Our customers still have people reaching between presses, and we lose line orders because of it. I want a floor-standing swing-arm manipulator that takes a blank out of one press and lays it in the next, with four driven axes: lift, swing, reach and tool turn. Payload is 5 kg with the gripper, blanks up to 400 mm square. On the usual line the die centres are 1,450 mm from the column, and the last 400 mm must go straight in. The gripper flange has to work from 850 to 1,150 mm above the floor, over 240° of swing, turning the blank up to 180° on the way. I need 8 transfers a minute between presses 180° apart, repeating within ±0.5 mm. The outer 600 mm that enters the die space may be 60 mm thick at most, gripper apart.

The gripper flange is ISO 9409-1-31.5-4-M5, with vacuum brought to it; the hall has air at 6 bar. Our electricians build a separate cabinet for 220 V, with 2.25 kW of drives, and it must unplug. Stops are category 1 to IEC 60204-1, and the arm mustn't drop when the power goes. The feet must stay within 650 x 520 mm; we may drill the floor. Keep it under 200 kg for a small crane. It's an oily press shop on two shifts, so greasing can't mean stripping the machine, and operators must see its state from across the hall.

We'd build 300 a year and sell at about €9,500, so parts and labour should stay near €5,500. We're a general machine shop with some sheet work. There is €10,000 for tooling in all, and our press brake can't close a deep channel.

---

**What 1,450 mm and 8 a minute ask for**

I give the reach 450 mm, from 1,021 to 1,471 mm, and size the guides and the slide at the outer end. The payload alone tilts the arm with 5 × 9.81 × 1.471 = 72 N m. The slide with its wrist drive (about 7 kg, centred near 1.0 m) and the head and arm (about 28 kg, near 0.2 m) bring this to roughly 200 N m; I reckon with 220.

Eight transfers a minute leave 7.5 s each. One transfer has four reach moves of 0.6 s, four short lifts of 0.25 s and two 180° swings of 1.1 s, 5.6 s in all. That sets 1,000 mm/s for the reach and 228°/s for the swing, and leaves 1.9 s for gripping and settling. The lift can do 1,000 mm/s too, but doesn't get there in a short stroke.

**Layouts weighed**

| Choice | Taken | Rejected, and why |
|---|---|---|
| Lift | A ram in a fixed column, under the swing | A lifting carriage on a turning mast: motor, screw and mast would all swing too |
| Keeping the ram from turning | Two preloaded rails | A sliding key: 0.1 mm of play at 55 mm radius is 0.1 × 1,471 / 55 = 2.7 mm at the tool |
| Tool drive | At the slide's rear, with a belt to the tip | At the tip: its gearbox alone is 73 mm high, against 60 mm allowed |
| Reach drive | Toothed belt | Ball screw: the reach needs only some 140 N, so its price buys nothing |
| Base | Iron casting | Weldment: bosses, ribs and ledges must be jigged and welded 300 times a year. A pattern at, say, €5,000 is €17 a base in the first year |

**A column that lifts but doesn't twist**

The ram is a 110 mm hardened and chromed tube, guided by a bronze bush at the column's top and by one block on each of two size 15 rails below. At the top of the working stroke, bush and blocks are only 109 mm apart, so the bush takes 220 / 0.109 = 2.0 kN. On its 110 mm bore and 52 mm of land that is 0.35 MPa. A fast swing adds to this, but between the presses the ram then stands still in the bush.

The swing's peak of 240 N m pushes each block sideways with 240 / 0.089 = 2.7 kN. With the arm square to the blocks, its tilt adds half of the 2.0 kN on one of them: 3.7 kN. A 5 mm dowel is to take this, so that the M4 screws needn't hold it by friction. That is 3,700 / 19.6 = 190 MPa of shear, reversing with the swing. The model's ISO 2338 pins are unhardened, so hardened ones to ISO 8734 must replace them. Set screws press each rail against a shoulder, so that its screws needn't hold by friction either.

A 25 x 20 ball screw stands inside the ram. Its motor stands beside it in the base, shaft down, 3 mm under the deck, and drives it 1:1 by belt. Screw, ram, rails and collar are built in the open and go into the column as one cartridge.

**A swing that stops without a brake**

A 79:1 cycloidal reducer has its own output bearings, rated at 740 N m, so no slewing ring has to be bought. A lug on the ram flange runs in a recess of the head plate. Three degrees beyond the working range it squeezes a urethane pad against a steel anvil, which is part of that plate.

**A thin arm into the die**

The slide is 72 mm wide and 35 mm high with its lid. Beyond the front guide block it overhangs 743 mm. Floor, walls, rib and screwed lid give about 197,000 mm⁴, so the payload bends it by 49 × 743³ / (3 × 69,000 × 197,000) = 0.5 mm. Without the lid it would be 1.3 mm.

The slide runs on two blocks on a size 20 rail, which lies in an H-shaped beam. The beam uses about 180 m of one section a year, which justifies an extrusion die. Its web alone seats on the head plate. The gaps under its walls are shimmed, so the screws there bend nothing.

**Drive against demand**

| Axis | Needs | Has, rated / peak |
|---|---|---|
| Lift | 60 kg × 9.81 = 590 N, plus 0.08 × 2.0 kN = 160 N of drag; 300 N more at 5 m/s² | 3.18 N m × 2π / 0.02 m × 0.85 = 850 N / 2,550 N |
| Swing | About 11 kg m² with the slide in × 13 rad/s² = 143 N m, in short bursts | 120 / 240 N m, the reducer's limits |
| Reach | 12 kg × 6.7 m/s² = 80 N; 9 kg m × (4.0 rad/s)² = 140 N to hold the slide in during a swing | 1.27 N m × 5 / 0.0159 m × 0.88 = 350 N / 600 N |
| Tool turn | 0.13 kg m² × (10.4 + 13 from the swing) rad/s² = 3.0 N m for 180° during a swing | 9 / 12 N m |

The lift brake holds 5 N m. The load needs 590 × 0.02 / 2π = 1.9 N m.

**Materials and processes at 300 a year**

| Pieces | Material | Process, and what it asks |
|---|---|---|
| Base | Cast iron | Sand cast round one core: 1° draft, 12 mm walls, milled seats |
| Sleeve and its flange | Steel S235 | Turned and welded; the flange is faced square after welding |
| Ram, ram flange, collar | C45 | Turned and chromed; the ram is hardened and ground first |
| Guide bush | Phosphor bronze | Turned, seat and bore in one chucking |
| Bearing seat, caps, spacer | C45 | Turned |
| Column, lift motor, nut and head plates, rail carriers | Steel S235 | Cut blanks or bar, milled |
| Arm beam | Aluminium 6063-T6 | Extruded, then milled at its seats |
| Slide, lid, clamps, tip housing, tool pulley, adapters | Aluminium 6061-T6 | Milled, turned or laser-cut |
| Spindle | Stainless 303 | Turned |
| Covers | Steel DC01; hose plate S235 | Laser-cut, bent or rolled. One side of the arm cover is welded on, as the brake can't close the channel |
| Swing buffers | Rubber | Cut from a cast urethane slab |

Servos, reducer, gearboxes, ball screw, rails, belts, bearings, ejector, lamp and feet are bought from stock ranges. That serves the price and spares tooling.

**Cables, air and vacuum**

Two latched sockets on the base carry power and signals. One corrugated conduit makes a loop from base to head, which gives it slack for lift and swing. A drag chain with a separate room for each line serves the slide. The ejector sits in the head; its tube runs inside the slide to a rotary passage in the spindle. A cell inside the base's side cover keeps the encoders' turn counts when the cabinet is unplugged.

**Building and greasing it**

1. Bolt sleeve and column plate into the base from below.
2. Lower the cartridge in, then fit the lift motor and tension its belt.
3. Bolt on ram flange, reducer and head plate, then the swing motor.
4. Fit the beam and shim it, then reach belt, slide and wrist drive.
5. Run cables, set each axis's zero with 5 mm gauge pins, and close the covers.

With the ram 100 mm above its zero, three grease nipples stand behind a hatch in the sleeve. A fourth, in the collar, feeds the bush. The reach blocks are self-lubricating, for 20,000 km. At 8 × 1.8 m a minute that is about 23,000 hours.

**Check against the brief**

The model that follows still lacks five changes: the screw's brake, the softer swing stop, hardened block dowels, a second lamp and the cabinet's lockable switch. It can't be released before all are in.

| Target | Verdict |
|---|---|
| 5 kg | Met by calculation on all four axes, swinging with the slide in; further out it must swing more gently |
| 400 mm blank turned 180° during the swing | Met, 3.0 of 9 N m, if the gripper is over 40 mm high: the blank's corners pass under the arm |
| Die centre at 1,450 mm, last 400 mm straight | Met, 1,021 to 1,471 mm |
| Flange at 850 to 1,150 mm | Met, 826.5 to 1,176.5 mm |
| 240° of swing | Met, 270°, of which the longer pads asked for below may take all but the 240° |
| 8 transfers a minute | To be tested; 5.6 s of motion in 7.5 s, but the arm rings at an estimated 13 Hz and has to settle |
| ±0.5 mm | To be tested |
| 60 mm thick over the outer 600 mm | Met, 51 mm at the tip, over 700 mm |
| ISO flange with vacuum | Flange met; the rotary seal is to be tested |
| 220 V, 2.25 kW, unplugs | Met: 1,000 + 750 + 400 + 100 W, two sockets |
| Category 1 stop | To be tested with the cabinet |
| No drop without power | Met while the lift belt is whole; missed if it breaks |
| Feet within 650 x 520 mm | Met, 577 x 463 mm; sockets and conduit overhang above |
| Under 200 kg | Met by estimate, 175 kg |
| Greasing without stripping | Met: one nipple in the open, three behind a hatch with two screws |
| Oily shop, two shifts | Not shown; oil mist can enter at the covers' openings, and the life of belts, guides and cables in it has to be worked out |
| State seen across the hall | To be tested on the line; the three-colour lamp's top is only 1.2 to 1.6 m above the floor, and a press may hide it, so a second one must be added, to hang above the presses and be fed from the cabinet |
| €5,500 | Not costed; belt drives, stock units and the cast base serve it, but parts and labour must be priced before release |
| €10,000 of tooling | Not costed; pattern, core box and extrusion die are the main items, and need quotes by then too |

Weak spots:
- The brake holds the arm through the lift belt. If the belt breaks, the arm drops. A spring brake must therefore sit on the ball screw itself and close as soon as the belt fails; its room, its price and how the break is sensed have to be worked out.
- Swing and reach have no holding brake and rely on their drives to stop. A dead drive shorts its motor's windings through resistors, which slows the axis; how far it runs on has to be tested with the cabinet.
- The machine runs only anchored. A fast swing at full reach lifts a foot by an estimated 600 N, so each foot has a steel sole with two M10 anchors.
- An unbraked swing into the stop gives an estimated 1,630 N m, or 18 kN on each block dowel. That can shear a 5 mm dowel. After such a crash the pad and these dowels are renewed, and the guides and the ram's joints must be inspected. So that the arm can't break past its stop, the pads must be longer and softer, for which the brief leaves (270 − 240) / 2 = 15° at each end, and the dowels must be sized for the blow that remains. The rubber's hardness, that blow, and new room for the swing's limit switches, which move with the pads' ends, have to be worked out.
- The tool sinks by an estimated 1.5 mm under load at full reach, before the play of bush and bearings. It has to be taught out.
- The encoder cell is changed every year, with the drives on, so the arm could start with someone beside it. The cabinet therefore needs a lockable switch, which its wiring list doesn't have yet, acting on its safety relay: it takes the torque off all four motors and closes the lift brake, while the drives' control supply goes on feeding the encoders.

design.py (build123d, millimetres) builds the pieces and their assembly, and ends with product, the parts list, where each made piece names the folder of its shop programs. Its other words: bodies: what moves as one, the first standing still; joins: how the copies of a body hold; joints: a tree, each at 0 in the pose drawn; stops: copies that meet at the end of a range; couples: gears, screws, belts and cables; cables: drawn only; order: each copy with the way it comes from, and how far; show: about six seconds of the product at work; carries: the load of its use; yearly: how many are made in a year; spec: the ratings, loads, sizes and flows of such a product; drives: what moves each axis; tools: tool points with their payload; unit: two parts of one bought reducer or screw; tolerances: datums, sizes and fits that matter, by piece. Part 1 of 5:

FILE: design.py
"""Four-axis swing-arm press-loading manipulator, 5 kg: lift, swing, reach and tool turn."""

from functools import cache
from math import acos, asin, atan2, cos, degrees, hypot, pi, radians, sin, tan
from typing import NamedTuple

from build123d import *


# ---------------------------------------------------------------- axes
LIFT_DOWN, LIFT_UP, LIFT_SPARE = 85, 265, 10  # the working stroke, and on from each end to the buffers; 25 always stays free for fingers under the ram flange
SWING, SWING_SPARE = 135, 3  # each way, and on from there to the buffer
REACH, REACH_SPARE = 450, 6  # the working stroke, and on from each end to the buffers
TRIP, SWING_TRIP = 2, 1  # from each end of a working range on to its limit switch
TOOL_TURN = 360  # each way
TOOL_X = 1021
LEAD, SWING_RATIO, REACH_RATIO, WRIST_RATIO = 20, 79, 5, 20
ZERO_PIN = 5  # gauge pin, which finds each axis's zero in reamed holes
EDGE = 0.5  # lead-in on bores, spigots and shaft ends
CORNER_R = 3.5  # in small milled pockets
PRESS = 0.02  # under size, in holes that keep a dowel or a bearing's ring
SHEET, BEND_R = 1.5, 1.5  # cut edges of the covers are tumbled, or on the large ones brushed to R0.3, before they are coated

# ---------------------------------------------------------------- base
BASE_Z, BASE_L, BASE_W, BASE_H, DRAFT = 115, 514, 404, 195, 1
NOTCH_L, NOTCH_W, LEDGE_H = 41, 46, 38
PAD_L, PAD_W, PAD_H = 80, 58, 6
WALL, DECK, RIB_T, RIB_H, RIB_ANGLES = 12, 10, 10, 60, (35, 90, 145, 215, 270, 325)
FOOT_X, FOOT_Y, FOOT_D, FOOT_H, FOOT_NECK = 236, 179, 105, 26, 34
SOLE_D, SOLE_T, ANCHOR_PITCH = 92, 10, 64  # the steel plate under each foot's cap
TIE_Y = 162
HOIST_Y, HOIST_Z, HOIST_BOSS = 177, 280, (36, 15)  # four side-pull hoist rings go into the corner notches
BELLY_XS, BELLY_Y = (-165, -60, 60, 165), 185
SIDE_X, SIDE_Z = 252, 251  # machined faces of the end walls, and the height of what they carry
SIDE_COVER, SIDE_WINDOW, SIDE_SCREWS = (140, 78, 2), (100, 56), (120, 58)
BATTERY_BOX, BATTERY_STUDS, CELL = (60, 19, 17), 72, (14.5, 50.5)
SOCKET_PLATE, SOCKET_PLATE_Y, SOCKET_WINDOW, SOCKET_SCREWS = (148, 110, 15), -74, (104, 72), (134, 94)
SOCKET_PITCH, SOCKET_CUT, SOCKET_R, SOCKET_FIXING = 60, (35, 65), 5, (32, 83)  # heavy-duty connector, size 10B
AIR_Y, AIR_Z, SOCKET_WALL = 50, 230, 18
COVER_R, WINDOW_R, SEAT_R = 7, 10, 40
HOSE_D, HOSE_X, HOSE_PLATE, HOSE_PLATE_T, HOSE_WINDOW = 34.5, 192, 60, 3, 50
BASE_TOP = BASE_Z + BASE_H

# ---------------------------------------------------------------- column
SLEEVE_D, SLEEVE_TOP, COLLAR_H, RAM_D, RAM_TOP = 165, 658, 66, 110, 858
RAM_FLANGE_D, RAM_FLANGE_T = 134, 16
SLEEVE_BORE, SLEEVE_SEAT, SLEEVE_SHORT, WELD_PLAY, WELD_STOCK = 155, 156, 1, 0.4, 0.5
COLLAR_SPIGOT, COLLAR_GAP, COLLAR_SCREW_ANGLES = 24, 0.2, range(40, 141, 20)
HATCH, HATCH_R, HATCH_LIFT, HATCH_COVER_H, HATCH_ANGLE, HATCH_SCREW_ANGLE = (92, 36), 8, 100, 68, 47, 41  # on the far side
COLUMN_Z, COLUMN_T, COLUMN_SPIGOT, COLUMN_D, COLUMN_BOLT_R, SLEEVE_FLANGE_T = 158, 10, 6, 228, 100, 18
BUSH_D, BUSH_L, BUSH_FLANGE, BUSH_GROOVE_Z, WIPER_D, WIPER_H = 120, 55, 3, 27, 126, 9
RAM_BORE, RAM_SEAT, RAM_SPIGOT, RAM_SCREW_R = 86, 87, 6, 49
NUT_PLATE_R, NUT_PLATE_H, NUT_ROOM_D, NUT_ROOM_H, NUT_D, NUT_SCREW_R, NUT_TURN = 75.5, 62, 78, 44, 47, 30, 22.5
WING_STEP, LOWER_STEP_X, UPPER_STEP_X, GREASE_Y, GREASE_Z, GREASE_PAST, LIFT_ZERO_Z = 11, 44, 56, 39.3, 56, 3, 30
CARRIER_Y, CARRIER_FACE, CARRIER_W, CARRIER_R, CARRIER_FOOT, TONGUE, TONGUE_SCREW_X = 68.7, 54, 96, 76.9, (31, 62), (50, 5, 23), 15
BUFFER_D, LOWER_BUFFER_D, BUFFER_H, LOWER_BUFFER_X, UPPER_BUFFERS = 16, 25, 25, 61, (128, 39)
LIFT_SWITCH_X, LIFT_CLIP_ZS = 39, range(244, 545, 150)
SEAT_D, SEAT_H, SEAT_FLANGE, SEAT_Z, SEAT_SCREW_R, CAP_SCREW_R = 66, 34, (90, 8), 8, 39, 28.5
SCREW_D, SCREW_Z, SCREW_TOP = 25, 124, 668
LIFT_MOTOR_X, FORK_END, FORK_ROOT, FORK_W, FORK_GAP, FORK_SCREWS = -175, -232, -122, 144, 92, (70, 118)
MOTOR_PLATE_XS, MOTOR_PLATE_W, MOTOR_PLATE_T, LIFT_SLACK, TAKE_UP = (-63, 53), 140, 10, 10, 2  # the plate slides in for fitting the belt, and out to tension it
BOARD, BOARD_SCREWS, SPACER_H, BASE_BOARD_X = (76, 56, 1.6), (68, 48), 8, 158
SLEEVE_Z = COLUMN_Z + COLUMN_T
COLUMN_FLOOR = SLEEVE_Z + COLUMN_SPIGOT
BOSS_H = SLEEVE_Z + SLEEVE_FLANGE_T - BASE_Z
COLLAR_Z = SLEEVE_TOP - COLLAR_SPIGOT
NUT_PLATE_Z = COLUMN_FLOOR + BUFFER_H - WING_STEP + LIFT_SPARE + LIFT_DOWN
RAM_Z = NUT_PLATE_Z + NUT_PLATE_H
CARRIER_L = COLLAR_Z - COLUMN_FLOOR
HATCH_Z = NUT_PLATE_Z + GREASE_Z + HATCH_LIFT
TENSION_Z = COLUMN_Z - MOTOR_PLATE_T / 2

# ---------------------------------------------------------------- head
HEAD_Z, HEAD_TOP, HEAD_END, COVER_W = 879, 1085, 195, 140
HEAD_SCREW_XS, HEAD_SCREW_Z, HEAD_LIP = (14, 98, 182), 887, 41
HEAD_HOSE = (117, 36)
HEAD_T, HEAD_FLOOR, DECK_END, STEP_R, HOSE_RELIEF = 42, 20, 120, 10.5, 40
LAP_X, LAP_END, LAP_T, LAP_CORNER, LAP_FILLET, CHEEK_SCREW_XS = 140, 206, 12.5, 8.5, 2, (146, 158, 170, 192)
LAP_STOCK, SHIM_T, SHIM_L = 0.5, 0.5, LAP_END - LAP_X  # milled off the beam's web, which alone seats on the head plate; the relief over each cheek, and its shim
DOWEL_D, DOWEL_SLOT = 6, 2  # the beam's two dowels, and the play of the second along its slot
REDUCER_SPIGOT, REDUCER_OUTPUT, REDUCER_NECK, REDUCER_H, REDUCER_SUNK = 96, 76, 98, 60, 3.5
REDUCER_SCREW_R, OUTPUT_BOLT_R, ADAPTER_SCREW_R, ADAPTER_D, ADAPTER_T, ADAPTER_SKIRT = 55, 27, 43.5, 108, 14, 7
PEDESTAL_D, LUG_W, LUG_R, LUG_ROOT, LUG_CORNER, LUG_GAP, SWING_ZERO_X = 80, 16, 63, 4.5, 3, 1.5, 61
ANVIL_APEX, ANVIL_TIP, ANVIL_ANGLE = 38, 42, 30
PAD_R, PAD_CORNER, PAD_PLAY, PAD_HOLE, PAD_STROKE = 79.7, 6.5, 0.3, (14, 68.5, 26), 17  # the hole's diameter, radius and angle; the stroke in degrees
KEEPER_RS, KEEPER_T, KEEPER_SCREW_R, KEEPER_SCREW_ANGLE, ANVIL_SCREW_X = (65, 90), 3, 85, 26, 73
SWITCH, SWITCH_HOLE, SWITCH_EYE, SWING_SWITCH_R, SWING_LEAD_Y = (24, 8, 8), 4, 8, 55, 61  # each switch stands 1 to 1.5 from steel
DRIVE_X, DRIVE_Y, DRIVE_T, PULLEY_ROOM, GEARBOX_H = 100, -37.5, 8, 40, 64
PANEL_T, PANEL_Y, PANEL_FOOT, PANEL_STEM, HEAD_BOARD, EJECTOR_Z, HEAD_EARTH = 4, 64, 40, (62, 96), (88, 1048), 962, (76, 6)
INNER_W = COVER_W - 2 * SHEET
FLOOR_Z, DECK_Z = HEAD_Z + HEAD_FLOOR, HEAD_Z + HEAD_T
LUG_TOP = FLOOR_Z - LUG_GAP
REDUCER_Z = LUG_TOP - REDUCER_SUNK
STOP_ANGLE = 180 - SWING - SWING_SPARE
SWITCH_ANGLE = 180 - SWING - SWING_TRIP - degrees(asin(LUG_W / 2 / SWING_SWITCH_R))

# ---------------------------------------------------------------- arm
ARM_X, ARM_END, ARM_Z, ARM_TOP, STEP_X, STEP_Z, NOSE_R = 198, 805, 872, 1047, 745, 941, 6
ARM_SCREW_XS, ARM_SCREW_Z = (215, 472, 729), 878
BEAM_Z, BEAM_TOP, BEAM_END, BEAM_WALL, BEAM_RIB, LAP_W, LAP_ROOT = 873, 961, STEP_X - SHEET, 8, (24, 10), 104, 10
RAIL_Y, BLOCK_XS = 3, (173.5, 243.5)
IDLER_X, SWITCH_Y, CLIP_Y, LEAD_CLIP_XS, KEY_WAY_REACH, REACH_ZERO = 715, -48, -64.2, range(240, 661, 140), 100, (213, -44)
CLAMP_X, CLAMP_L, CLAMP_Z, CLAMP_H, CLAMP_SCREW_Z, CLAMP_FIXING_Z, DOG_L, FLAG = 160, 60, 901, 37, 921, 931.5, 24, (15, 2)
STOP_BLOCK, STOP_Y, STOP_Z = (24, 22, 20), -47, 950
CHAIN, CHAIN_Y, CHAIN_R, CHAIN_PITCH, CHAIN_LINKS, CHAIN_BOW_X, CHAIN_MOVING_X = (24, 22, 20), 48.5, 38, 18, 22, 210, 234
CHAIN_WALL, CHAIN_DIVIDER, CHAIN_LANES, LINE_CLAMP_L = 2, 1.5, (11, 9), 16  # the lanes lie two wide and two high, so far apart
HOLDER_XS, HOLDER_Y, CABLE_NOTCH, CABLE_NOTCH_Z = range(200, 481, 140), 64.4, (510, 570), 925

# ---------------------------------------------------------------- slide and wrist
SLIDE_Z, SLIDE_W, SLIDE_H, LID_T, NOSE_RIM, NOSE_OPEN = 920, 72, 30, 5, 17, 12
SLIDE_X, SLIDE_FLOOR, SLIDE_WALL, SLIDE_RIB = 147, 6, 4, (84, 783, 12)
SADDLE_L, SADDLE_W, BAY, BAY_YS, BAY_FLOOR, TOOL_ZERO = 139, 44, (4, 190), (-21, 26.5), 14, 100
LID_X, LID_SCREW_XS, LID_WALL_XS, TUBE_SLOT = 100, range(225, 756, 106), (145, 180), (175, 28, 9)
BAR, JACK_THREAD, TOOL_SOCKET = (30, 56, 20), 14, (815, 11)
WRIST_SPAN, WRIST_PLATE, WRIST_SCREWS, WRIST_SLACK, WRIST_AXIS, WRIST_NECK = 820, (78, 8), (54, 62.5), 6, 52, 62
TIP_SPIGOT, TIP_D, TIP_NECK, TIP_Z, TIP_SHOULDER, TIP_TOP, TIP_SCREW_R, AIR_PORT = 41, 62, 39, 3.5, 14.5, 27.5, 26.5, 10.2
FLANGE_D, FLANGE_T, FLANGE_CIRCLE, FLANGE_RECESS = 40, 11, 31.5, 20  # ISO 9409-1-31.5-4-M5
SPINDLE_D, STUB_D, STUB_FLATS, STUB_PLAY, END_FLOAT = 20, 16, 14, 0.1, 0.1
PULLEY_Z, RIM_D, RIM_T, TOOTH_TOP, WEB_D, WEB_TOP, HUB_D, HUB_TOP, CROWN_D = 15, 61, 1, 28.5, 46, 32.5, 24, 35, 49  # over the slide's underside
SLIDE_L = TOOL_X - SLIDE_X
WRIST_X = TOOL_X - WRIST_SPAN
LID_Z = SLIDE_Z + SLIDE_H

# ---------------------------------------------------------------- lamp
LAMP_D, LAMP_FOOT_D, LAMP_STALK, LAMP_BODY, LENS_H, LENS_RING, LAMP_CAP, LAMP_SCREW_R, LENS_BANDS = 41, 56, 66, 49, 34, 4, 8, 20, 3
LAMP_LOOP_Z = 1074  # the slack of its lead

# ---------------------------------------------------------------- belts, HTD 5M; their teeth aren't drawn
BELT_PITCH, BELT_BACK, GROOVE_W, GROOVE_DEPTH, GROOVE_FLANK, TOOTH_TIP_R = 5, 1.7, 3.1, 2.2, 5, 0.45
LIFT_TEETH, SMALL_TEETH, TOOL_TEETH = 30, 20, 36
LIFT_BELT, REACH_BELT, WRIST_BELT = (126.5, 20), (902, 15), (936.2, 12)  # lower edge and width


class Servo(NamedTuple):
    frame: float
    pilot: float
    circle: float
    screw: float
    shaft: float
    shaft_l: float
    flange: float
    stator: float
    brake: float
    encoder: float


class Guide(NamedTuple):
    width: float
    height: float
    length: float
    screw: float
    screw_seat: float
    block_w: float
    block_l: float
    block_top: float
    pattern: tuple


LIFT_SERVO = Servo(80, 70, 90, 6, 19, 34, 8, 78, 35, 26)
SWING_SERVO = Servo(80, 70, 90, 6, 19, 35, 8, 76, 0, 26)
REACH_SERVO = Servo(60, 50, 70, 5, 14, 30, 7, 66, 0, 22)
WRIST_SERVO = Servo(40, 30, 46, 4, 8, 25, 5, 48, 0, 20)
LIFT_GUIDE = Guide(15, 12.5, 458, 4, 7.2, 33, 57, 24, (26, 41))  # size 15, low flanged block
REACH_GUIDE = Guide(20, 15.5, 620, 5, 7, 42, 69, 28, (32, 32))  # size 20, low square block
RAIL_PITCH = 60
PUSH_H, PUSH_X, PUSH_L = 2.2, 31, 20  # the set screws that hold each lift rail against its shoulder: height over its seat, place of their spot faces, length
BLOCK_DOWEL_D, BLOCK_DOWEL_L = 5, 12  # one in each lift block, between the two screws of a flange, takes the side load
NUT_PLATE_W = 2 * (CARRIER_Y - LIFT_GUIDE.block_top)
LIFT_RAIL_Z = COLUMN_FLOOR + CARRIER_L / 2
REACH_RAIL_X = BEAM_END - 0.5 - REACH_GUIDE.length / 2
SADDLE_H = FLOOR_Z + REACH_GUIDE.block_top - SLIDE_Z

# ================================================================ features
UP, DOWN, RIGHT, LEFT, BACK, FRONT = (0, 0, 1), (0, 0, -1), (1, 0, 0), (-1, 0, 0), (0, 1, 0), (0, -1, 0)
CUT = Mode.SUBTRACT
HANGING = (Align.CENTER, Align.CENTER, Align.MAX)
PITCH = {3: 0.5, 4: 0.7, 5: 0.8, 6: 1, 8: 1.25, 10: 1.5, 12: 1.75, 14: 1, 16: 2, 20: 1, 36: 1.5}
CLEARANCE = {3: 3.4, 4: 4.5, 5: 5.5, 6: 6.6, 8: 9, 10: 11, 12: 13.5}
COUNTERBORE = {3: 6.5, 4: 8, 5: 9.5, 6: 11, 8: 14}
CAP_HEAD = {3: 5.5, 4: 7, 5: 8.5, 6: 10, 8: 13, 12: 18}
KEY = {8: (3, 1.2), 10: (3, 1.2), 14: (5, 2), 17: (5, 2), 19: (6, 2.5)}  # DIN 6885: width, and height over the shaft


class Holes(NamedTuple):
    """Like holes in one face. way: the face's normal; head: a counterbore's diameter and depth; sink: a countersink's diameter; fine: a pitch other than the usual one."""

    use: str
    way: tuple
    spots: list
    d: float
    depth: float
    kind: str = "drill"
    blind: bool = False
    head: tuple = (0, 0)
    sink: float = 0
    fine: float = 0

    @property
    def pitch(self):
        return (self.fine or PITCH[self.d]) if self.kind == "tap" else 0

    @property
    def pilot(self):
        return {"tap": round(self.d - self.pitch, 1), "ream": round(self.d - 0.1, 1)}.get(self.kind, self.d)

    @property
    def pilot_depth(self):
        return self.depth + self.blind * {"tap": 2 * self.pitch, "ream": 1}.get(self.kind, 0)


def tapped(use, way, spots, m, depth, blind=True, fine=0):
    return Holes(use, way, spots, m, depth, "tap", blind, fine=fine)


def reamed(use, way, spots, d, depth, blind=True):
    return Holes(use, way, spots, d, depth, "ream", blind)


def clear(use, way, spots, m, depth, head=0, sink=False):
    return Holes(use, way, spots, CLEARANCE[m], depth, head=(COUNTERBORE[m], head) if head else (0, 0), sink=round(2.24 * m + 0.1, 1) * sink)


def table(*holes):
    return {h.use: h for h in holes}


def polar(r, angles, z, x=0, y=0):
    return [(x + r * cos(radians(a)), y + r * sin(radians(a)), z) for a in angles]


def ring(r, count, z, start=0):
    return polar(r, [start + k * 360 / count for k in range(count)], z)


def radial(holes, use, r, angles, z, *sizes, **more):
    """Holes of one kind in a round wall, each toward the axis."""
    return [holes(use, polar(1, [angle], 0)[0], polar(r, [angle], z), *sizes, **more) for angle in angles]


def grid(size, z, x=0, y=0):
    return [(x + i * size[0] / 2, y + j * size[1] / 2, z) for i, j in ((-1, -1), (1, -1), (1, 1), (-1, 1))]


def level(spots, z):
    return [(x, y, z) for x, y, _ in spots]


def facing(spot, way):
    return Location(Plane(spot, z_dir=way))


def seats(at, holes, lift=0):
    """Where the heads of the screws in these holes bear."""
    return [at * facing(spot, holes.way) * Pos(0, 0, lift - holes.head[1]) for spot in holes.spots]


def drill(*groups):
    for h in groups:
        with Locations(*[facing(spot, h.way) for spot in h.spots]):
            Cylinder(h.d / 2, h.depth, align=HANGING, mode=CUT)
            if h.pilot_depth > h.depth:
                Cylinder(h.pilot / 2, h.pilot_depth, align=HANGING, mode=CUT)
            if h.head[1]:
                Cylinder(h.head[0] / 2, h.head[1], align=HANGING, mode=CUT)
            if h.sink:
                Cone(h.d / 2 - 0.2, h.sink / 2, (h.sink - h.d) / 2 + 0.2, align=HANGING, mode=CUT)


def block(xs, ys, zs, r=0, mode=Mode.ADD):
    """A box between these limits, its upright edges rounded by r."""
    with BuildSketch(Plane.XY.offset(zs[0])) as plan:
        with Locations((sum(xs) / 2, sum(ys) / 2)):
            size = (xs[1] - xs[0], ys[1] - ys[0])
            RectangleRounded(*size, r) if r else Rectangle(*size)
    extrude(plan.sketch, zs[1] - zs[0], mode=mode)


def about(size, middle=0):
    return (middle - size / 2, middle + size / 2)


def disc(d, zs, spots=((0, 0, 0),), mode=Mode.ADD):
    with Locations(*level(spots, zs[1])):
        Cylinder(d / 2, zs[1] - zs[0], align=HANGING, mode=mode)


def hexagon(across, zs, mode=Mode.ADD):
    with BuildSketch(Plane.XY.offset(zs[0])) as plan:
        RegularPolygon(across / 2, 6, major_radius=False)
    extrude(plan.sketch, zs[1] - zs[0], mode=mode)


def lead_in(d, spot, way=UP):
    with Locations(facing(spot, way)):
        Cone(d / 2 - EDGE, d / 2 + EDGE, 2 * EDGE, align=HANGING, mode=CUT)


def slots(spots, length, width, depth, turn=0):
    with BuildSketch(Plane.XY.offset(spots[0][2])) as plan:
        with Locations(*[spot[:2] for spot in spots]):
            SlotCenterToCenter(length, width, rotation=turn)
    extrude(plan.sketch, -depth, mode=CUT)


def outline(corners, plane=Plane.XY):
    """A sketch through corners (u, v) or (u, v, radius)."""
    with BuildSketch(plane) as plan:
        area = sum(a[0] * b[1] - a[1] * b[0] for a, b in zip(corners, [*corners[1:], corners[0]]))
        Polygon(*[c[:2] for c in (corners if area > 0 else corners[::-1])], align=None)
        for u, v, r in (c for c in corners if len(c) > 2):
            fillet(plan.vertices().sort_by_distance((u, v, 0))[0], r)
    return plan.sketch


def mirrored(half):
    """Corners for v > 0, completed across the u axis."""
    return [*half, *[(u, -v, *r) for u, v, *r in reversed(half)]]


class Round(NamedTuple):
    """A turned piece: its outside and bore as steps (diameter, from, to) up the axis, and the grooves (floor diameter, from, to) in each."""

    outside: list
    bore: list = []
    grooves: list = []
    edge: float = EDGE
    bore_grooves: list = []


def contour(steps, edge, side=1):
    """The line (radius, z) along these steps, with each proud corner chamfered. side is -1 in a bore."""
    line = []
    for k, (d, z0, z1) in enumerate(steps):
        for z, other, way in ((z0, k - 1, 1), (z1, k + 1, -1)):
            proud = side * (d - steps[other][0]) / 2 if 0 <= other < len(steps) else 2 * edge
            c = min(edge, proud, (z1 - z0) * 0.4) if d else 0
            line += [(d / 2 - side * c, z), (d / 2, z + way * c)][::way] if c > 0 else [(d / 2, z)]
    return [p for k, p in enumerate(line) if k == 0 or hypot(p[0] - line[k - 1][0], p[1] - line[k - 1][1]) > 1e-6]


def spun(corners):
    revolve(outline(corners, Plane.XZ), Axis.Z)


def turn(piece):
    z0, z1 = piece.outside[0][1], piece.outside[-1][2]
    spun(contour(piece.outside, piece.edge) + contour(piece.bore or [(0, z0, z1)], piece.edge, -1)[::-1])
    for d, low, high in piece.grooves:
        wall = next(step[0] for step in piece.outside if step[1] <= low < step[2])
        with BuildSketch(Plane.XY.offset(low)) as groove:
            Circle(wall / 2 + 1)
            Circle(d / 2, mode=CUT)
        extrude(groove.sketch, high - low, mode=CUT)
    for d, *levels in piece.bore_grooves:
        disc(d, levels, mode=CUT)


def keyway(d, zs):
    width, over = KEY[d]
    block((0, d / 2 + over + 0.1), about(width), zs, mode=CUT)


def key_on(d, zs):
    width, over = KEY[d]
    block((0, d / 2 + over), about(width), zs)


def tip_d(teeth):
    return round(teeth * BELT_PITCH / pi - 1.14, 1)


def toothed_plan(teeth):
    """An HTD 5M pulley's section: round-bottomed grooves whose flanks open out and run into the tip circle through radii."""
    tip, r, flank = tip_d(teeth) / 2, GROOVE_W / 2, radians(GROOVE_FLANK)
    with BuildSketch() as groove:
        Circle(r)
        u, v = -r * sin(flank), r * cos(flank)
        add(outline(mirrored([(u, v), (u + GROOVE_W, v + GROOVE_W * tan(flank))])))
    with BuildSketch() as plan:
        Circle(tip)
        with PolarLocations(tip - GROOVE_DEPTH + r, teeth):
            add(groove.sketch, mode=CUT)
        fillet([v for v in plan.vertices() if abs(hypot(v.X, v.Y) - tip) < 0.01], TOOTH_TIP_R)
    return plan.sketch


def pulley_grooves(teeth, zs):  # of the bought pulleys, without their tip radii
    with BuildSketch(Plane.XY.offset(zs[0])) as grooves:
        with PolarLocations(tip_d(teeth) / 2 - GROOVE_DEPTH + GROOVE_W, teeth):
            SlotOverall(2 * GROOVE_W, GROOVE_W)
    extrude(grooves.sketch, zs[1] - zs[0], mode=CUT)


def rail_stations(guide, middle=0):
    count = round(guide.length / RAIL_PITCH)
    return [middle + (k - (count - 1) / 2) * RAIL_PITCH for k in range(count)]


# ================================================================ base
def end_wall(side, y, z):
    """The plane on a machined end wall of the base, in the base's coordinates: u level, v up."""
    return Plane((side * SIDE_X, y, z - BASE_Z), x_dir=(0, side, 0), z_dir=(side, 0, 0))


SIDE_PLANE, SOCKET_PLANE = end_wall(-1, 0, SIDE_Z), end_wall(1, SOCKET_PLATE_Y, SIDE_Z)
END_SEATS = [  # flats milled down the end walls: side, from and to in y, lower edge
    (-1, about(SIDE_COVER[0]), SIDE_Z - BASE_Z - SIDE_COVER[1] / 2 - 1),
    (1, (SOCKET_PLATE_Y - SOCKET_PLATE[0] / 2, AIR_Y + 12), SIDE_Z - BASE_Z - SOCKET_PLATE[1] / 2 - 1),
]
DECK_HOLE = SLEEVE_D + 1
COLUMN_BOLTS, COLUMN_DOWEL = ring(COLUMN_BOLT_R, 8, 0, 22.5), [(0, COLUMN_BOLT_R, 0)]
HOSE_SCREWS = grid((44, 44), 0)
BELLY_SCREWS = [(x, side * BELLY_Y, 0) for side in (-1, 1) for x in BELLY_XS]
LEAN = tan(radians(DRAFT))
HOIST_X = BASE_L / 2 - NOTCH_L - LEAN * (HOIST_Z - BASE_Z)
# Four slings from these, to a hook 1.8 m or more above the floor, enclose the centre of mass in any pose with the slide in.
HOIST_HOLES = [tapped("hoist rings", (side * cos(radians(DRAFT)), 0, sin(radians(DRAFT))), [(side * HOIST_X, y, HOIST_Z - BASE_Z) for y in about(2 * HOIST_Y)], 12, 22) for side in (-1, 1)]
BASE_HOLES = table(
    tapped("feet", DOWN, grid((2 * FOOT_X, 2 * FOOT_Y), 0), 16, LEDGE_H, blind=False),
    tapped("column bolts", DOWN, level(COLUMN_BOLTS, BOSS_H), 12, 26),
    reamed("column dowel", DOWN, level(COLUMN_DOWEL, BOSS_H), 8, 14),
    tapped("belly cover", DOWN, level(BELLY_SCREWS, PAD_H), 5, 13),
    tapped("transport brace", UP, [(0, side * TIE_Y, BASE_H) for side in (-1, 1)], 10, 18),  # too small for the hoist rings, which don't belong here
    clear("belt tension screw", LEFT, [(LEAN * (TENSION_Z - 6 - BASE_Z) - BASE_L / 2, 0, TENSION_Z - BASE_Z)], 5, WALL + 1, sink=True),
    tapped("hose plate", UP, [(HOSE_X + x, y, BASE_H) for x, y, _ in HOSE_SCREWS], 5, DECK, blind=False),
    tapped("side cover", LEFT, [tuple(SIDE_PLANE.from_local_coords(p)) for p in grid(SIDE_SCREWS, 0)], 5, WALL - 1, blind=False),
    tapped("socket plate", RIGHT, [tuple(SOCKET_PLANE.from_local_coords(p)) for p in grid(SOCKET_SCREWS, 0)], 5, WALL + 1),
    tapped("air inlet", RIGHT, [(SIDE_X, AIR_Y, AIR_Z - BASE_Z)], 14, WALL, blind=False),
)


def notched(inset, outer_r, inner_r):
    """Corners of the base's plan above the ledges, this far inside the walls."""
    x, y = BASE_L / 2 - inset, BASE_W / 2 - inset
    quarter = [(x, y - NOTCH_W, outer_r), (x - NOTCH_L, y - NOTCH_W, inner_r), (x - NOTCH_L, y, outer_r)]
    return mirrored(quarter + [(-u, v, r) for u, v, r in reversed(quarter)])


def base_outside(stock=0):
    parting = Plane.XY.offset(-stock)
    with BuildPart() as outside:
        with BuildSketch(parting):
            RectangleRounded(BASE_L, BASE_W, 3)
        extrude(amount=LEDGE_H + stock, taper=DRAFT)
        extrude(outline(notched(0, 5, 6), parting), BASE_H + 2 * stock, taper=DRAFT)
    return outside.part


def base_hollow(stock=0):
    """The room in the casting, round the column's boss, six ribs and the bosses for screws"""
    roof = BASE_H - DECK
    with BuildPart() as hollow:
        extrude(outline(notched(WALL, 10, 10), Plane.XY.offset(-stock)), roof + stock, taper=DRAFT)
        fillet(hollow.edges().group_by(Axis.Z)[-1], 4)
        with BuildSketch(Plane.XY.offset(roof)):
            with Locations(*[(x, y / BELLY_Y * (BELLY_Y + 5)) for x, y, _ in BELLY_SCREWS]):
                SlotOverall(36, 26, rotation=90)
        extrude(amount=-roof - stock, taper=DRAFT, mode=CUT)
        for spots, d, low in (([(0, 0, 0)], COLUMN_D, BOSS_H - stock), (BASE_HOLES["transport brace"].spots, 32, roof - RIB_H)):
            with Locations(*level(spots, roof)):
                Cone(d / 2, d / 2 + LEAN * (roof - low), roof - low, align=HANGING, mode=CUT)
        depth, margin = HOIST_BOSS
        with BuildSketch(Plane.XY.offset(roof)):
            with GridLocations(2 * HOIST_X - depth, 2 * HOIST_Y + margin, 2, 2):
                RectangleRounded(depth + 10, 3 * margin, 6)
        extrude(amount=HOIST_Z - BASE_Z - margin - roof, taper=DRAFT, mode=CUT)
        tip, root, low = RIB_T / 2, RIB_T / 2 + 1.5 * LEAN * RIB_H, roof - RIB_H + 4
        for angle in RIB_ANGLES[:3]:
            rib = outline([(-tip, low, 3), (tip, low, 3), (root, roof + 4), (-root, roof + 4)], Plane.XZ.rotated((0, 0, angle - 90)))
            extrude(rib, BASE_L / 2, both=True, mode=CUT)
        block((SIDE_X - SOCKET_WALL, SIDE_X + 10), about(SOCKET_PLATE[0] + 4, SOCKET_PLATE_Y), (END_SEATS[1][2], roof), 5, CUT)
        with Locations((0, 0, roof)):
            Cone(SLEEVE_D / 2 + 6, SLEEVE_D / 2 + 4, roof - BOSS_H + stock, align=HANGING)
    return hollow.part


def end_windows():
    with BuildPart() as windows:
        for plane, size in ((SIDE_PLANE, SIDE_WINDOW), (SOCKET_PLANE, SOCKET_WINDOW)):
            with BuildSketch(plane.offset(5)):
                RectangleRounded(*size, WINDOW_R)
            extrude(amount=-SOCKET_WALL - 6)
    return windows.part


@cache
def make_base():
    with BuildPart() as base:
        add(base_outside())
        add(base_hollow(), mode=CUT)
        with BuildSketch():  # the rim, relieved between the four pads
            Rectangle(BASE_L, BASE_W - 2 * PAD_W)
            Rectangle(BASE_L - 2 * PAD_L, BASE_W)
        extrude(amount=PAD_H, mode=CUT)
        disc(DECK_HOLE, (BASE_H - DECK, BASE_H), mode=CUT)
        disc(HOSE_WINDOW, (BASE_H - DECK, BASE_H), [(HOSE_X, 0, 0)], CUT)
        add(end_windows(), mode=CUT)
        for side, (y0, y1), low in END_SEATS:
            block(about(3 * SEAT_R, side * (SIDE_X + 1.5 * SEAT_R)), (y0 - SEAT_R, y1 + SEAT_R), (low, BASE_H), SEAT_R, CUT)
        drill(*BASE_HOLES.values(), *HOIST_HOLES)
    return base.part


BELLY_EDGE = [(244, 143, 10), (203, 143, 4), (203, 189, 10), (176, 189, 2), (176, 196, 3)]  # a quarter, between the pads
BELLY_HOLES = clear("screws", DOWN, BELLY_SCREWS, 5, SHEET)
BELLY_VENTS = [(x, y, SHEET) for x in range(-105, 106, 30) for y in (-115, 115)]


def make_belly_cover():  # its slots let the column breathe and the motor's heat out
    with BuildPart() as cover:
        extrude(outline(mirrored(BELLY_EDGE + [(-u, v, r) for u, v, r in reversed(BELLY_EDGE)])), SHEET)
        slots(BELLY_VENTS, 55, 5, SHEET, 90)
        drill(BELLY_HOLES)
    return cover.part


SIDE_COVER_HOLES = clear("screws", UP, grid(SIDE_SCREWS, SIDE_COVER[2]), 5, SIDE_COVER[2])
BATTERY_STUD_HOLES = Holes("studs", UP, [(x, 0, SIDE_COVER[2]) for x in about(BATTERY_STUDS)], 3, SIDE_COVER[2])  # flush clinch studs carry the encoders' battery on its inside


def make_side_cover():
    with BuildPart() as cover:
        block(about(SIDE_COVER[0]), about(SIDE_COVER[1]), (0, SIDE_COVER[2]), COVER_R)
        drill(SIDE_COVER_HOLES, BATTERY_STUD_HOLES)
    return cover.part


SOCKET_XS = about(SOCKET_PITCH)
SOCKET_PLATE_HOLES = table(
    clear("base", UP, grid(SOCKET_SCREWS, SOCKET_PLATE[2]), 5, SOCKET_PLATE[2], head=5.5),
    tapped("sockets", UP, [p for x in SOCKET_XS for p in grid(SOCKET_FIXING, SOCKET_PLATE[2], x)], 4, 10),
)


def make_socket_plate():
    with BuildPart() as plate:
        block(about(SOCKET_PLATE[0]), about(SOCKET_PLATE[1]), (0, SOCKET_PLATE[2]), COVER_R)
        for x in SOCKET_XS:
            block(about(SOCKET_CUT[0], x), about(SOCKET_CUT[1]), (0, SOCKET_PLATE[2]), SOCKET_R, CUT)
        drill(*SOCKET_PLATE_HOLES.values())
    return plate.part


HOSE_PLATE_HOLES = clear("screws", UP, level(HOSE_SCREWS, HOSE_PLATE_T), 5, HOSE_PLATE_T)


def make_hose_plate():
    with BuildPart() as plate:
        block(about(HOSE_PLATE), about(HOSE_PLATE), (0, HOSE_PLATE_T), 3)
        disc(36.5, (0, HOSE_PLATE_T), mode=CUT)
        drill(HOSE_PLATE_HOLES)
    return plate.part


# ================================================================ column
# Collar, rail carriers, ram and screw are built and aligned in the open, and go into the sleeve from above as one cartridge.
SLEEVE_L, SLEEVE_MOUTH = SLEEVE_TOP - COLLAR_GAP - SLEEVE_Z, COLLAR_Z - 2 - SLEEVE_Z
SLEEVE = Round([(SLEEVE_D, SLEEVE_SHORT, SLEEVE_L)], [(SLEEVE_SEAT, SLEEVE_SHORT, 8), (SLEEVE_BORE, 8, SLEEVE_MOUTH), (SLEEVE_SEAT, SLEEVE_MOUTH, SLEEVE_L)])
SLEEVE_WALL, HATCH_SCREW_ANGLES = (SLEEVE_D - SLEEVE_BORE) / 2, about(2 * HATCH_SCREW_ANGLE, 90)
SLEEVE_COLLAR_HOLES = radial(clear, "collar", SLEEVE_D / 2, COLLAR_SCREW_ANGLES, COLLAR_Z + COLLAR_SPIGOT / 2 - SLEEVE_Z, 6, SLEEVE_WALL + 0.5)
SLEEVE_HATCH_HOLES = radial(tapped, "hatch cover", SLEEVE_D / 2, HATCH_SCREW_ANGLES, HATCH_Z - SLEEVE_Z, 4, SLEEVE_WALL + 0.5, blind=False)
SLEEVE_ZERO_HOLE = reamed("zero pin", BACK, [(0, SLEEVE_D / 2, NUT_PLATE_Z + LIFT_ZERO_Z + HATCH_LIFT - SLEEVE_Z)], ZERO_PIN, SLEEVE_WALL + 0.5, blind=False)  # under the hatch cover


def hatch_plan():
    """With the ram HATCH_LIFT up, the nut plate's three grease nipples stand behind it."""
    with BuildSketch(Plane.XZ) as plan:
        with Locations((0, HATCH_Z - SLEEVE_Z)):
            RectangleRounded(*HATCH, HATCH_R)
    return plan.sketch


def make_sleeve():
    with BuildPart() as sleeve:
        turn(SLEEVE)
        extrude(hatch_plan(), SLEEVE_D, dir=BACK, mode=CUT)
        drill(*SLEEVE_COLLAR_HOLES, *SLEEVE_HATCH_HOLES, SLEEVE_ZERO_HOLE)
    return sleeve.part


HATCH_COVER_HOLES = radial(clear, "screws", SLEEVE_D / 2 + SHEET, HATCH_SCREW_ANGLES, 0, 4, SHEET + 0.5)


def make_hatch_cover():
    with BuildPart() as cover:
        with BuildSketch(Plane.XZ.rotated((0, 0, 90 - HATCH_ANGLE))):
            with Locations((SLEEVE_D / 2 + SHEET / 2, 0)):
                Rectangle(SHEET, HATCH_COVER_H)
        revolve(axis=Axis.Z, revolution_arc=2 * HATCH_ANGLE)
        drill(*HATCH_COVER_HOLES)
    return cover.part


SLEEVE_FLANGE = Round([(COLUMN_D, -WELD_STOCK, SLEEVE_FLANGE_T)], [(SLEEVE_D + WELD_PLAY, -WELD_STOCK, SLEEVE_FLANGE_T)], edge=1)
SLEEVE_FLANGE_HOLES = table(
    clear("column bolts", UP, level(COLUMN_BOLTS, SLEEVE_FLANGE_T), 12, SLEEVE_FLANGE_T),
    reamed("column dowel", UP, level(COLUMN_DOWEL, SLEEVE_FLANGE_T), 8 - PRESS, SLEEVE_FLANGE_T, blind=False),
)


def make_sleeve_flange():  # its underside is faced square to the sleeve after welding
    with BuildPart() as flange:
        turn(SLEEVE_FLANGE)
        split(bisect_by=Plane.XY)
        drill(*SLEEVE_FLANGE_HOLES.values())
    return flange.part


COLLAR_L = COLLAR_SPIGOT + COLLAR_H
BUSH_TOP = COLLAR_L - WIPER_H
COLLAR = Round([(SLEEVE_SEAT - 0.12, 0, COLLAR_SPIGOT), (SLEEVE_D, COLLAR_SPIGOT, COLLAR_L)],
               [(RAM_D + 2, 0, COLLAR_SPIGOT), (BUSH_D, COLLAR_SPIGOT, BUSH_TOP - BUSH_FLANGE), (WIPER_D, BUSH_TOP - BUSH_FLANGE, COLLAR_L)], edge=1)
COLLAR_NIPPLE, TONGUE_Z = [(0, SLEEVE_D / 2, BUSH_TOP - BUSH_GROOVE_Z)], TONGUE[2] / 2
COLLAR_HOLES = [
    Holes("grease way", BACK, COLLAR_NIPPLE, 5, (SLEEVE_D - BUSH_D) / 2 + 0.5),
    *[tapped("rail carrier", way, [(way[0] * CARRIER_Y, y, TONGUE_Z) for y in about(2 * TONGUE_SCREW_X)], 6, 16, blind=False) for way in (RIGHT, LEFT)],
    *radial(reamed, "carrier dowel", CARRIER_Y, (0, 180), TONGUE_Z, 8 - PRESS, 7.5),
    *radial(tapped, "sleeve", COLLAR.outside[0][0] / 2, COLLAR_SCREW_ANGLES, COLLAR_SPIGOT / 2, 6, 13),
]
COLLAR_NIPPLE_HOLE = tapped("grease nipple", BACK, COLLAR_NIPPLE, 6, 8)


def make_collar():
    with BuildPart() as collar:
        turn(COLLAR)
        for side in (1, -1):  # flats for the rail carriers' tongues
            block(about(20, side * (CARRIER_Y + 10)), about(SLEEVE_D), (0, COLLAR_SPIGOT), mode=CUT)
        drill(*COLLAR_HOLES, COLLAR_NIPPLE_HOLE)
    return collar.part


# Seat and bore are held to IT7. The press fit alone keeps the bush down against the ram's drag, and the bore is oversize by what pressing closes it.
BUSH_SEAT, BUSH_BORE, BUSH_GROOVE = BUSH_D + 0.08, RAM_D + 0.07, about(3, BUSH_GROOVE_Z)
BUSH_LANDS = about(BUSH_L / 2, BUSH_GROOVE_Z)  # one on each side of the grease grooves
BUSH = Round([(WIPER_D - 1, 0, BUSH_FLANGE), (BUSH_SEAT, BUSH_FLANGE, BUSH_L)], [(BUSH_BORE, 0, BUSH_L)], [(BUSH_D - 2, *BUSH_GROOVE)], bore_grooves=[(RAM_D + 2, *BUSH_GROOVE)])
BUSH_HOLES = radial(Holes, "grease", BUSH_D / 2 - 1, range(0, 360, 120), BUSH_GROOVE_Z, 2.5, 3.5)


def make_guide_bush():  # it and the two guide blocks below share the arm's tilting moment
    with BuildPart() as bush:
        turn(BUSH)
        drill(*BUSH_HOLES)
    return bush.part


SPIGOT_D, SPIGOT_TOP = SLEEVE_SEAT - WELD_PLAY, COLUMN_T + COLUMN_SPIGOT
COLUMN_LEAD_HOLE = (CARRIER_FACE - 5, -LIFT_SWITCH_X - 3)
SEAT_SCREWS, CAP_SCREWS = ring(SEAT_SCREW_R, 4, 0, 45), ring(CAP_SCREW_R, 4, 0)
SEAT_RECESS = SEAT_FLANGE[0] + 1  # sinks the seat, so that the buffers have 14 to give
COLUMN_HOLES = table(
    clear("column bolts", DOWN, COLUMN_BOLTS, 12, COLUMN_T),
    reamed("column dowel", DOWN, COLUMN_DOWEL, 8, COLUMN_T, blind=False),
    clear("bearing seat", DOWN, SEAT_SCREWS, 6, SEAT_Z),
    clear("rail carriers", DOWN, grid((2 * CARRIER_FOOT[1], 2 * CARRIER_FOOT[0]), 0), 8, SPIGOT_TOP),  # tightened with the ram down, when the screw has centred the feet
    tapped("motor plate", DOWN, grid(FORK_SCREWS, 0, LIFT_MOTOR_X), 6, COLUMN_T, blind=False),
    tapped("board", DOWN, grid(BOARD_SCREWS, 0, BASE_BOARD_X), 3, COLUMN_T, blind=False),
    tapped("earth", UP, [(BASE_BOARD_X, 0, COLUMN_T)], 5, COLUMN_T, blind=False),
    Holes("switch leads", UP, [(*COLUMN_LEAD_HOLE, SPIGOT_TOP)], 13, SPIGOT_TOP),
    Holes("vents", UP, polar(64, (60, 120, 240, 300), SPIGOT_TOP), 14, SPIGOT_TOP),  # at full speed the ram pumps 9.5 litres a second
)


def column_plan():
    """A disc with a fork for the motor and a tongue for the board."""
    with BuildSketch() as plan:
        Circle(COLUMN_D / 2)
        with Locations((FORK_END / 2, 0)):
            RectangleRounded(-FORK_END, FORK_W, 6)
        with Locations((BASE_BOARD_X - 20, 0)):
            RectangleRounded(BOARD[0] + 46, BOARD[1] + 6, 6)
        fillet([v for v in plan.vertices() if abs(hypot(v.X, v.Y) - COLUMN_D / 2) < 0.01 and abs(v.Y) > 1], 12)
        with Locations((FORK_END, 0)):
            RectangleRounded(2 * (FORK_ROOT - FORK_END), FORK_GAP, 8, mode=CUT)
    return plan.sketch


def make_column_plate():
    with BuildPart() as plate:
        extrude(column_plan(), COLUMN_T)
        turn(Round([(SPIGOT_D, COLUMN_T - 2, SPIGOT_TOP)]))
        disc(SEAT_D, (0, SPIGOT_TOP), mode=CUT)
        disc(SEAT_RECESS, (SEAT_Z, SPIGOT_TOP), mode=CUT)
        lead_in(SEAT_D, (0, 0, SEAT_Z))
        drill(*COLUMN_HOLES.values())
    return plate.part


THRUST = (20, 47, 14, 30)  # 7204: bore, outside, width, inner ring
SEAT_LIP, SEAT_TOP = 4, SEAT_H - 0.2  # short of the cap, which so bears on the outer rings
SEAT = Round([(SEAT_D - 0.04, 0, SEAT_Z), (SEAT_FLANGE[0], SEAT_Z, SEAT_Z + SEAT_FLANGE[1]), (SEAT_D, SEAT_Z + SEAT_FLANGE[1], SEAT_TOP)], [(40, 0, SEAT_LIP), (THRUST[1], SEAT_LIP, SEAT_TOP)])
SEAT_HOLES = table(tapped("column plate", DOWN, level(SEAT_SCREWS, SEAT_Z), 6, SEAT_FLANGE[1], blind=False), clear("cap", DOWN, CAP_SCREWS, 4, SEAT_TOP))


def make_bearing_seat():
    with BuildPart() as seat:
        turn(SEAT)
        drill(*SEAT_HOLES.values())
    return seat.part


CAP_T, CAP_PILOT = 7, SEAT_H - SEAT_LIP - 2 * THRUST[2]
CAP = Round([(THRUST[1] - 0.06, -CAP_PILOT, 0), (SEAT_D, 0, CAP_T)], [(40, -CAP_PILOT, -1), (30, -1, CAP_T)])
CAP_HOLES = table(tapped("seat", UP, level(CAP_SCREWS, CAP_T), 4, CAP_T, blind=False))


def make_bearing_cap():
    with BuildPart() as cap:
        turn(CAP)
        drill(*CAP_HOLES.values())
    return cap.part


SPACER = Round([(28, 0, 3)], [(THRUST[0] + 0.1, 0, 3)], edge=0.3)


def make_screw_spacer():
    with BuildPart() as spacer:
        turn(SPACER)
    return spacer.part


TOP_BEARING = (17, 35, 10, 22.8)  # 6003
STEADY_ZS, BORE_CLIP = (-6, 14), (37, 1.5)  # circlip DIN 472 35 x 1.5
STEADY = Round([(RAM_BORE - 0.5, *STEADY_ZS)], [(TOP_BEARING[1] - 4 * PRESS, STEADY_ZS[0], TOP_BEARING[2]), (30, TOP_BEARING[2], STEADY_ZS[1])], edge=1, bore_grooves=[(BORE_CLIP[0], -BORE_CLIP[1] - 0.1, 0)])
STEADY_HOLES = table(Holes("vents", UP, ring(30, 4, STEADY_ZS[1]), 10, STEADY_ZS[1] - STEADY_ZS[0]))


def make_screw_steady():  # slides in the ram's bore and keeps the screw's top from whipping
    with BuildPart() as steady:
        turn(STEADY)
        drill(*STEADY_HOLES.values())
    return steady.part


WING = CARRIER_FACE - CARRIER_Y
BLOCK_ROOM = 36
CARRIER_STEPS = [(about(50), WING + 3), (about(BLOCK_ROOM), -2), ((-LIFT_GUIDE.width / 2, BLOCK_ROOM / 2), 0)]  # room for the block's screws and body; the rail's seat and shoulder
PUSH_ZS = [z + RAIL_PITCH / 2 for z in rail_stations(LIFT_GUIDE, CARRIER_L / 2)[:-1]]  # midway between the rail's screws

LIFT_SWITCH_ZS = (NUT_PLATE_Z - LIFT_DOWN - TRIP - SWITCH_EYE, RAM_Z + LIFT_UP + TRIP - SWITCH_EYE)  # both sense the nut plate's flank
CARRIER_HOLES = table(
    tapped("rail", FRONT, [(0, 0, z) for z in rail_stations(LIFT_GUIDE, CARRIER_L / 2)], 4, CARRIER_R - CARRIER_Y, blind=False),
    Holes("set screws", RIGHT, [(CARRIER_W / 2, -PUSH_H, z) for z in PUSH_ZS], 4, (CARRIER_W - BLOCK_ROOM) / 2, "tap", blind=False, head=(COUNTERBORE[4], CARRIER_W / 2 - PUSH_X)),
    tapped("switches and clips", FRONT, [(LIFT_SWITCH_X, WING, z - COLUMN_FLOOR) for z in (*[z - SWITCH_HOLE for z in LIFT_SWITCH_ZS], *LIFT_CLIP_ZS)], 3, 7),
    clear("collar", BACK, [(x, TONGUE[1], CARRIER_L + TONGUE_Z) for x in about(2 * TONGUE_SCREW_X)], 6, TONGUE[1], sink=True),
    reamed("dowel", BACK, [(0, TONGUE[1], CARRIER_L + TONGUE_Z)], 8, TONGUE[1], blind=False),
    tapped("column plate", DOWN, [(x, CARRIER_FOOT[1] - CARRIER_Y, 0) for x in about(2 * CARRIER_FOOT[0])], 8, 16),
)


def carrier_plan():
    """The carrier seen from its rail, with the tongue that is screwed to the collar."""
    half = [(CARRIER_W / 2, 0), (CARRIER_W / 2, CARRIER_L), (TONGUE[0] / 2, CARRIER_L, 8.5), (TONGUE[0] / 2, CARRIER_L + TONGUE[2], 2)]
    return outline(half + [(-u, v, *r) for u, v, *r in reversed(half)], Plane.XZ)


def make_rail_carrier():  # a segment of the sleeve's bore, screwed fast at both ends; it takes the swing's reaction
    top = CARRIER_L + TONGUE[2]
    with BuildPart() as carrier:
        with BuildSketch():
            with Locations((0, -CARRIER_Y)):
                Circle(CARRIER_R)
            with Locations((0, WING)):
                Rectangle(CARRIER_W, CARRIER_W, align=(Align.CENTER, Align.MIN), mode=Mode.INTERSECT)
        extrude(amount=top)
        extrude(carrier_plan(), CARRIER_W, both=True, mode=Mode.INTERSECT)
        for xs, floor in CARRIER_STEPS:
            block(xs, (WING, floor), (0, top), mode=CUT)
        for ys in ((WING, 0), (TONGUE[1], CARRIER_W)):
            block(about(CARRIER_W), ys, (CARRIER_L, top), mode=CUT)
        drill(*CARRIER_HOLES.values())
    return carrier.part


def tension_slots(screws, slack, width, depth):
    """Slots for these screws, in a plate that slides by slack along +x and by TAKE_UP along -x."""
    slots([(x + (TAKE_UP - slack) / 2, y, z) for x, y, z in screws], slack + TAKE_UP, width, depth)


MOTOR_PLATE_SCREWS = grid(FORK_SCREWS, MOTOR_PLATE_T)
MOTOR_PLATE_HOLES = table(
    tapped("motor", UP, ring(LIFT_SERVO.circle / 2, 4, MOTOR_PLATE_T, 45), 6, MOTOR_PLATE_T, blind=False),
    tapped("tension screw", LEFT, [(MOTOR_PLATE_XS[0], 0, MOTOR_PLATE_T / 2)], 5, 20),
)


def make_lift_motor_plate():  # a screw through the base's wall draws it out and tensions the belt
    with BuildPart() as plate:
        block(MOTOR_PLATE_XS, about(MOTOR_PLATE_W), (0, MOTOR_PLATE_T), 6)
        disc(LIFT_SERVO.pilot, (0, MOTOR_PLATE_T), mode=CUT)
        lead_in(LIFT_SERVO.pilot, (0, 0, MOTOR_PLATE_T))
        tension_slots(MOTOR_PLATE_SCREWS, LIFT_SLACK, 7.5, MOTOR_PLATE_T)
        drill(*MOTOR_PLATE_HOLES.values())
    return plate.part


# ================================================================ ram
RAM_L, RAM_PILOT = RAM_TOP - RAM_Z, RAM_SEAT - 0.06
RAM_SCREWS, RAM_TOP_SCREWS = polar(RAM_SCREW_R, (15, 40, 140, 165, 195, 220, 320, 345), 0), ring(RAM_SCREW_R, 8, 0, 22.5)
RAM_DOWEL, NUT_SCREW_ANGLES = [(RAM_SCREW_R, 0, 0)], (0, 45, 135, 180, 225, 315)
BLOCK_SCREWS, UPPER_STEP_Z = grid(LIFT_GUIDE.pattern, 0, NUT_PLATE_H / 2), NUT_PLATE_H - WING_STEP
BLOCK_DOWEL_X = LIFT_GUIDE.pattern[1] / 2
NUT_NIPPLE, BLOCK_NIPPLES = [(-UPPER_STEP_X, 0, GREASE_Z)], [(-UPPER_STEP_X, y, GREASE_Z) for y in about(2 * GREASE_Y)]
NUT_PLATE_HOLES = table(
    clear("ram", DOWN, RAM_SCREWS, 6, NUT_PLATE_H, head=27),
    tapped("ball nut", DOWN, polar(NUT_SCREW_R, [angle + NUT_TURN for angle in NUT_SCREW_ANGLES], NUT_ROOM_H), 6, 15),
    reamed("ram dowel", UP, level(RAM_DOWEL, NUT_PLATE_H), 6 - PRESS, 8),
    Holes("vent", DOWN, polar(34, [NUT_TURN - 90], NUT_ROOM_H), 6.6, NUT_PLATE_H + RAM_SPIGOT - NUT_ROOM_H),
    tapped("lower buffers", DOWN, ring(LOWER_BUFFER_X, 2, WING_STEP), 6, 10),
    tapped("upper buffers", UP, grid(UPPER_BUFFERS, UPPER_STEP_Z), 4, 8),
    tapped("rear block", BACK, [(x, NUT_PLATE_W / 2, z) for z, x, _ in BLOCK_SCREWS], 4, 7),
    tapped("front block", FRONT, [(x, -NUT_PLATE_W / 2, z) for z, x, _ in BLOCK_SCREWS], 4, 7),
    *[reamed(f"{name} block's dowel", way, [(-way[1] * BLOCK_DOWEL_X, way[1] * NUT_PLATE_W / 2, NUT_PLATE_H / 2)], BLOCK_DOWEL_D - PRESS, BLOCK_DOWEL_L / 2) for name, way in (("rear", BACK), ("front", FRONT))],
    Holes("grease way to the nut", LEFT, NUT_NIPPLE, 5, UPPER_STEP_X - NUT_D / 2 + 0.5),
    Holes("grease ways to the blocks", LEFT, BLOCK_NIPPLES, 5, UPPER_STEP_X + GREASE_PAST, blind=True),
    *[Holes(f"{name} block's port", way, [(0, way[1] * NUT_PLATE_W / 2, GREASE_Z)], 2.5, NUT_PLATE_W / 2 - GREASE_Y) for name, way in (("rear", BACK), ("front", FRONT))],
    tapped("grease nipples", LEFT, NUT_NIPPLE + BLOCK_NIPPLES, 6, 7),
    reamed("zero pin", LEFT, [(-NUT_PLATE_R, 0, LIFT_ZERO_Z)], ZERO_PIN, 8),
)


def nut_plan():
    with BuildSketch() as plan:
        Circle(NUT_PLATE_R)
        Rectangle(2 * NUT_PLATE_R + 2, NUT_PLATE_W, mode=Mode.INTERSECT)
    return plan.sketch


def make_nut_plate():
    with BuildPart() as plate:
        extrude(nut_plan(), NUT_PLATE_H)
        turn(Round([(RAM_PILOT, NUT_PLATE_H - 2, NUT_PLATE_H + RAM_SPIGOT)]))
        for x, zs in ((LOWER_STEP_X, (0, WING_STEP)), (UPPER_STEP_X, (UPPER_STEP_Z, NUT_PLATE_H))):  # the buffers' seats
            for xs in ((x, NUT_PLATE_R + 1), (-NUT_PLATE_R - 1, -x)):
                block(xs, about(NUT_PLATE_W), zs, mode=CUT)
        disc(NUT_ROOM_D, (0, NUT_ROOM_H), mode=CUT)
        disc(NUT_D, (0, NUT_PLATE_H + RAM_SPIGOT), mode=CUT)
        lead_in(NUT_D, (0, 0, NUT_ROOM_H), DOWN)
        drill(*NUT_PLATE_HOLES.values())
        with Locations(*[facing((GREASE_PAST, y, z), LEFT) for _, y, z in BLOCK_NIPPLES]):  # the drill's point
            Cone(0, 2.5, 1.5, align=HANGING, mode=CUT)
    return plate.part


RAM = Round([(RAM_D - 0.1, 0, RAM_L)], [(RAM_SEAT, 0, 8), (RAM_BORE, 8, RAM_L - 8), (RAM_SEAT, RAM_L - 8, RAM_L)])  # 109.9 h6 before its chrome
RAM_HOLES = table(
    tapped("nut plate", DOWN, RAM_SCREWS, 6, 13),
    reamed("lower dowel", DOWN, RAM_DOWEL, 6, 9),
    tapped("flange", UP, level(RAM_TOP_SCREWS, RAM_L), 6, 13),
    reamed("upper dowel", UP, level(RAM_DOWEL, RAM_L), 6 - PRESS, 9),
)


def make_ram():
    with BuildPart() as ram:
        turn(RAM)
        drill(*RAM_HOLES.values())
    return ram.part


PEDESTAL_TOP, RECESS_Z = LUG_TOP - RAM_TOP, REDUCER_Z - RAM_TOP
OUTPUT_BOLTS, FLANGE_DOWEL = ring(OUTPUT_BOLT_R, 6, 0), polar(RAM_SCREW_R, [-90], 0)
RAM_FLANGE = Round([(RAM_PILOT, -RAM_SPIGOT, 0), (RAM_FLANGE_D, 0, RAM_FLANGE_T), (2 * LUG_R, RAM_FLANGE_T, PEDESTAL_TOP)], [(30, -RAM_SPIGOT, RECESS_Z), (REDUCER_OUTPUT, RECESS_Z, PEDESTAL_TOP)])
RAM_FLANGE_HOLES = table(
    clear("ram", UP, level(RAM_TOP_SCREWS, RAM_FLANGE_T), 6, RAM_FLANGE_T, head=6.5),
    tapped("reducer", UP, level(OUTPUT_BOLTS, RECESS_Z), 8, 18),
    reamed("ram dowel", DOWN, FLANGE_DOWEL, 6, 8),
    reamed("zero pin", UP, [(SWING_ZERO_X, 0, RAM_FLANGE_T)], ZERO_PIN, RAM_FLANGE_T, blind=False),
)


def pedestal_plan():
    """The reducer's pedestal, and behind it the lug that ends the swing."""
    with BuildSketch() as plan:
        Circle(PEDESTAL_D / 2)
        RectangleRounded(LUG_R - 0.5, LUG_W, LUG_CORNER, align=(Align.MAX, Align.CENTER))
        fillet([v for v in plan.vertices() if -PEDESTAL_D / 2 < v.X < 0], LUG_ROOT)
    return plan.sketch


def make_ram_flange():
    with BuildPart() as flange:
        turn(RAM_FLANGE)
        with BuildSketch(Plane.XY.offset(RAM_FLANGE_T)):  # pedestal and lug stand inside the head plate
            Circle(RAM_FLANGE_D / 2 + 2)
            add(pedestal_plan(), mode=CUT)
        extrude(amount=PEDESTAL_TOP, mode=CUT)
        drill(*RAM_FLANGE_HOLES.values())
    return flange.part


# ================================================================ head
REDUCER_SCREWS, ADAPTER_SCREWS = ring(REDUCER_SCREW_R, 12, 0, 15), ring(ADAPTER_SCREW_R, 4, 0)
LAP_BOLTS = [(x, y, 0) for x in (152, 194) for y in (-41, -20, 40)]
LAP_DOWELS = [(173, -31, 0), (173, 44, 0)]
TROUGH_W = INNER_W - 2 * BEAM_WALL
CHEEK_SCREWS = [(x, y, 0) for y in about(INNER_W - BEAM_WALL) for x in CHEEK_SCREW_XS]
DRIVE_SCREWS = [(-24, -25, 0), (13, -25, 0), (-6, 25, 0)]
PANEL_X = sum(PANEL_STEM) / 2
PANEL_SCREWS = [(x, PANEL_Y - PANEL_FOOT + 6, 0) for x in (PANEL_STEM[0] + 7, PANEL_STEM[1] - 7)]
EJECTOR, EJECTOR_SCREWS = (30, 20, 52), [(0, 0, -16), (0, 0, 16)]
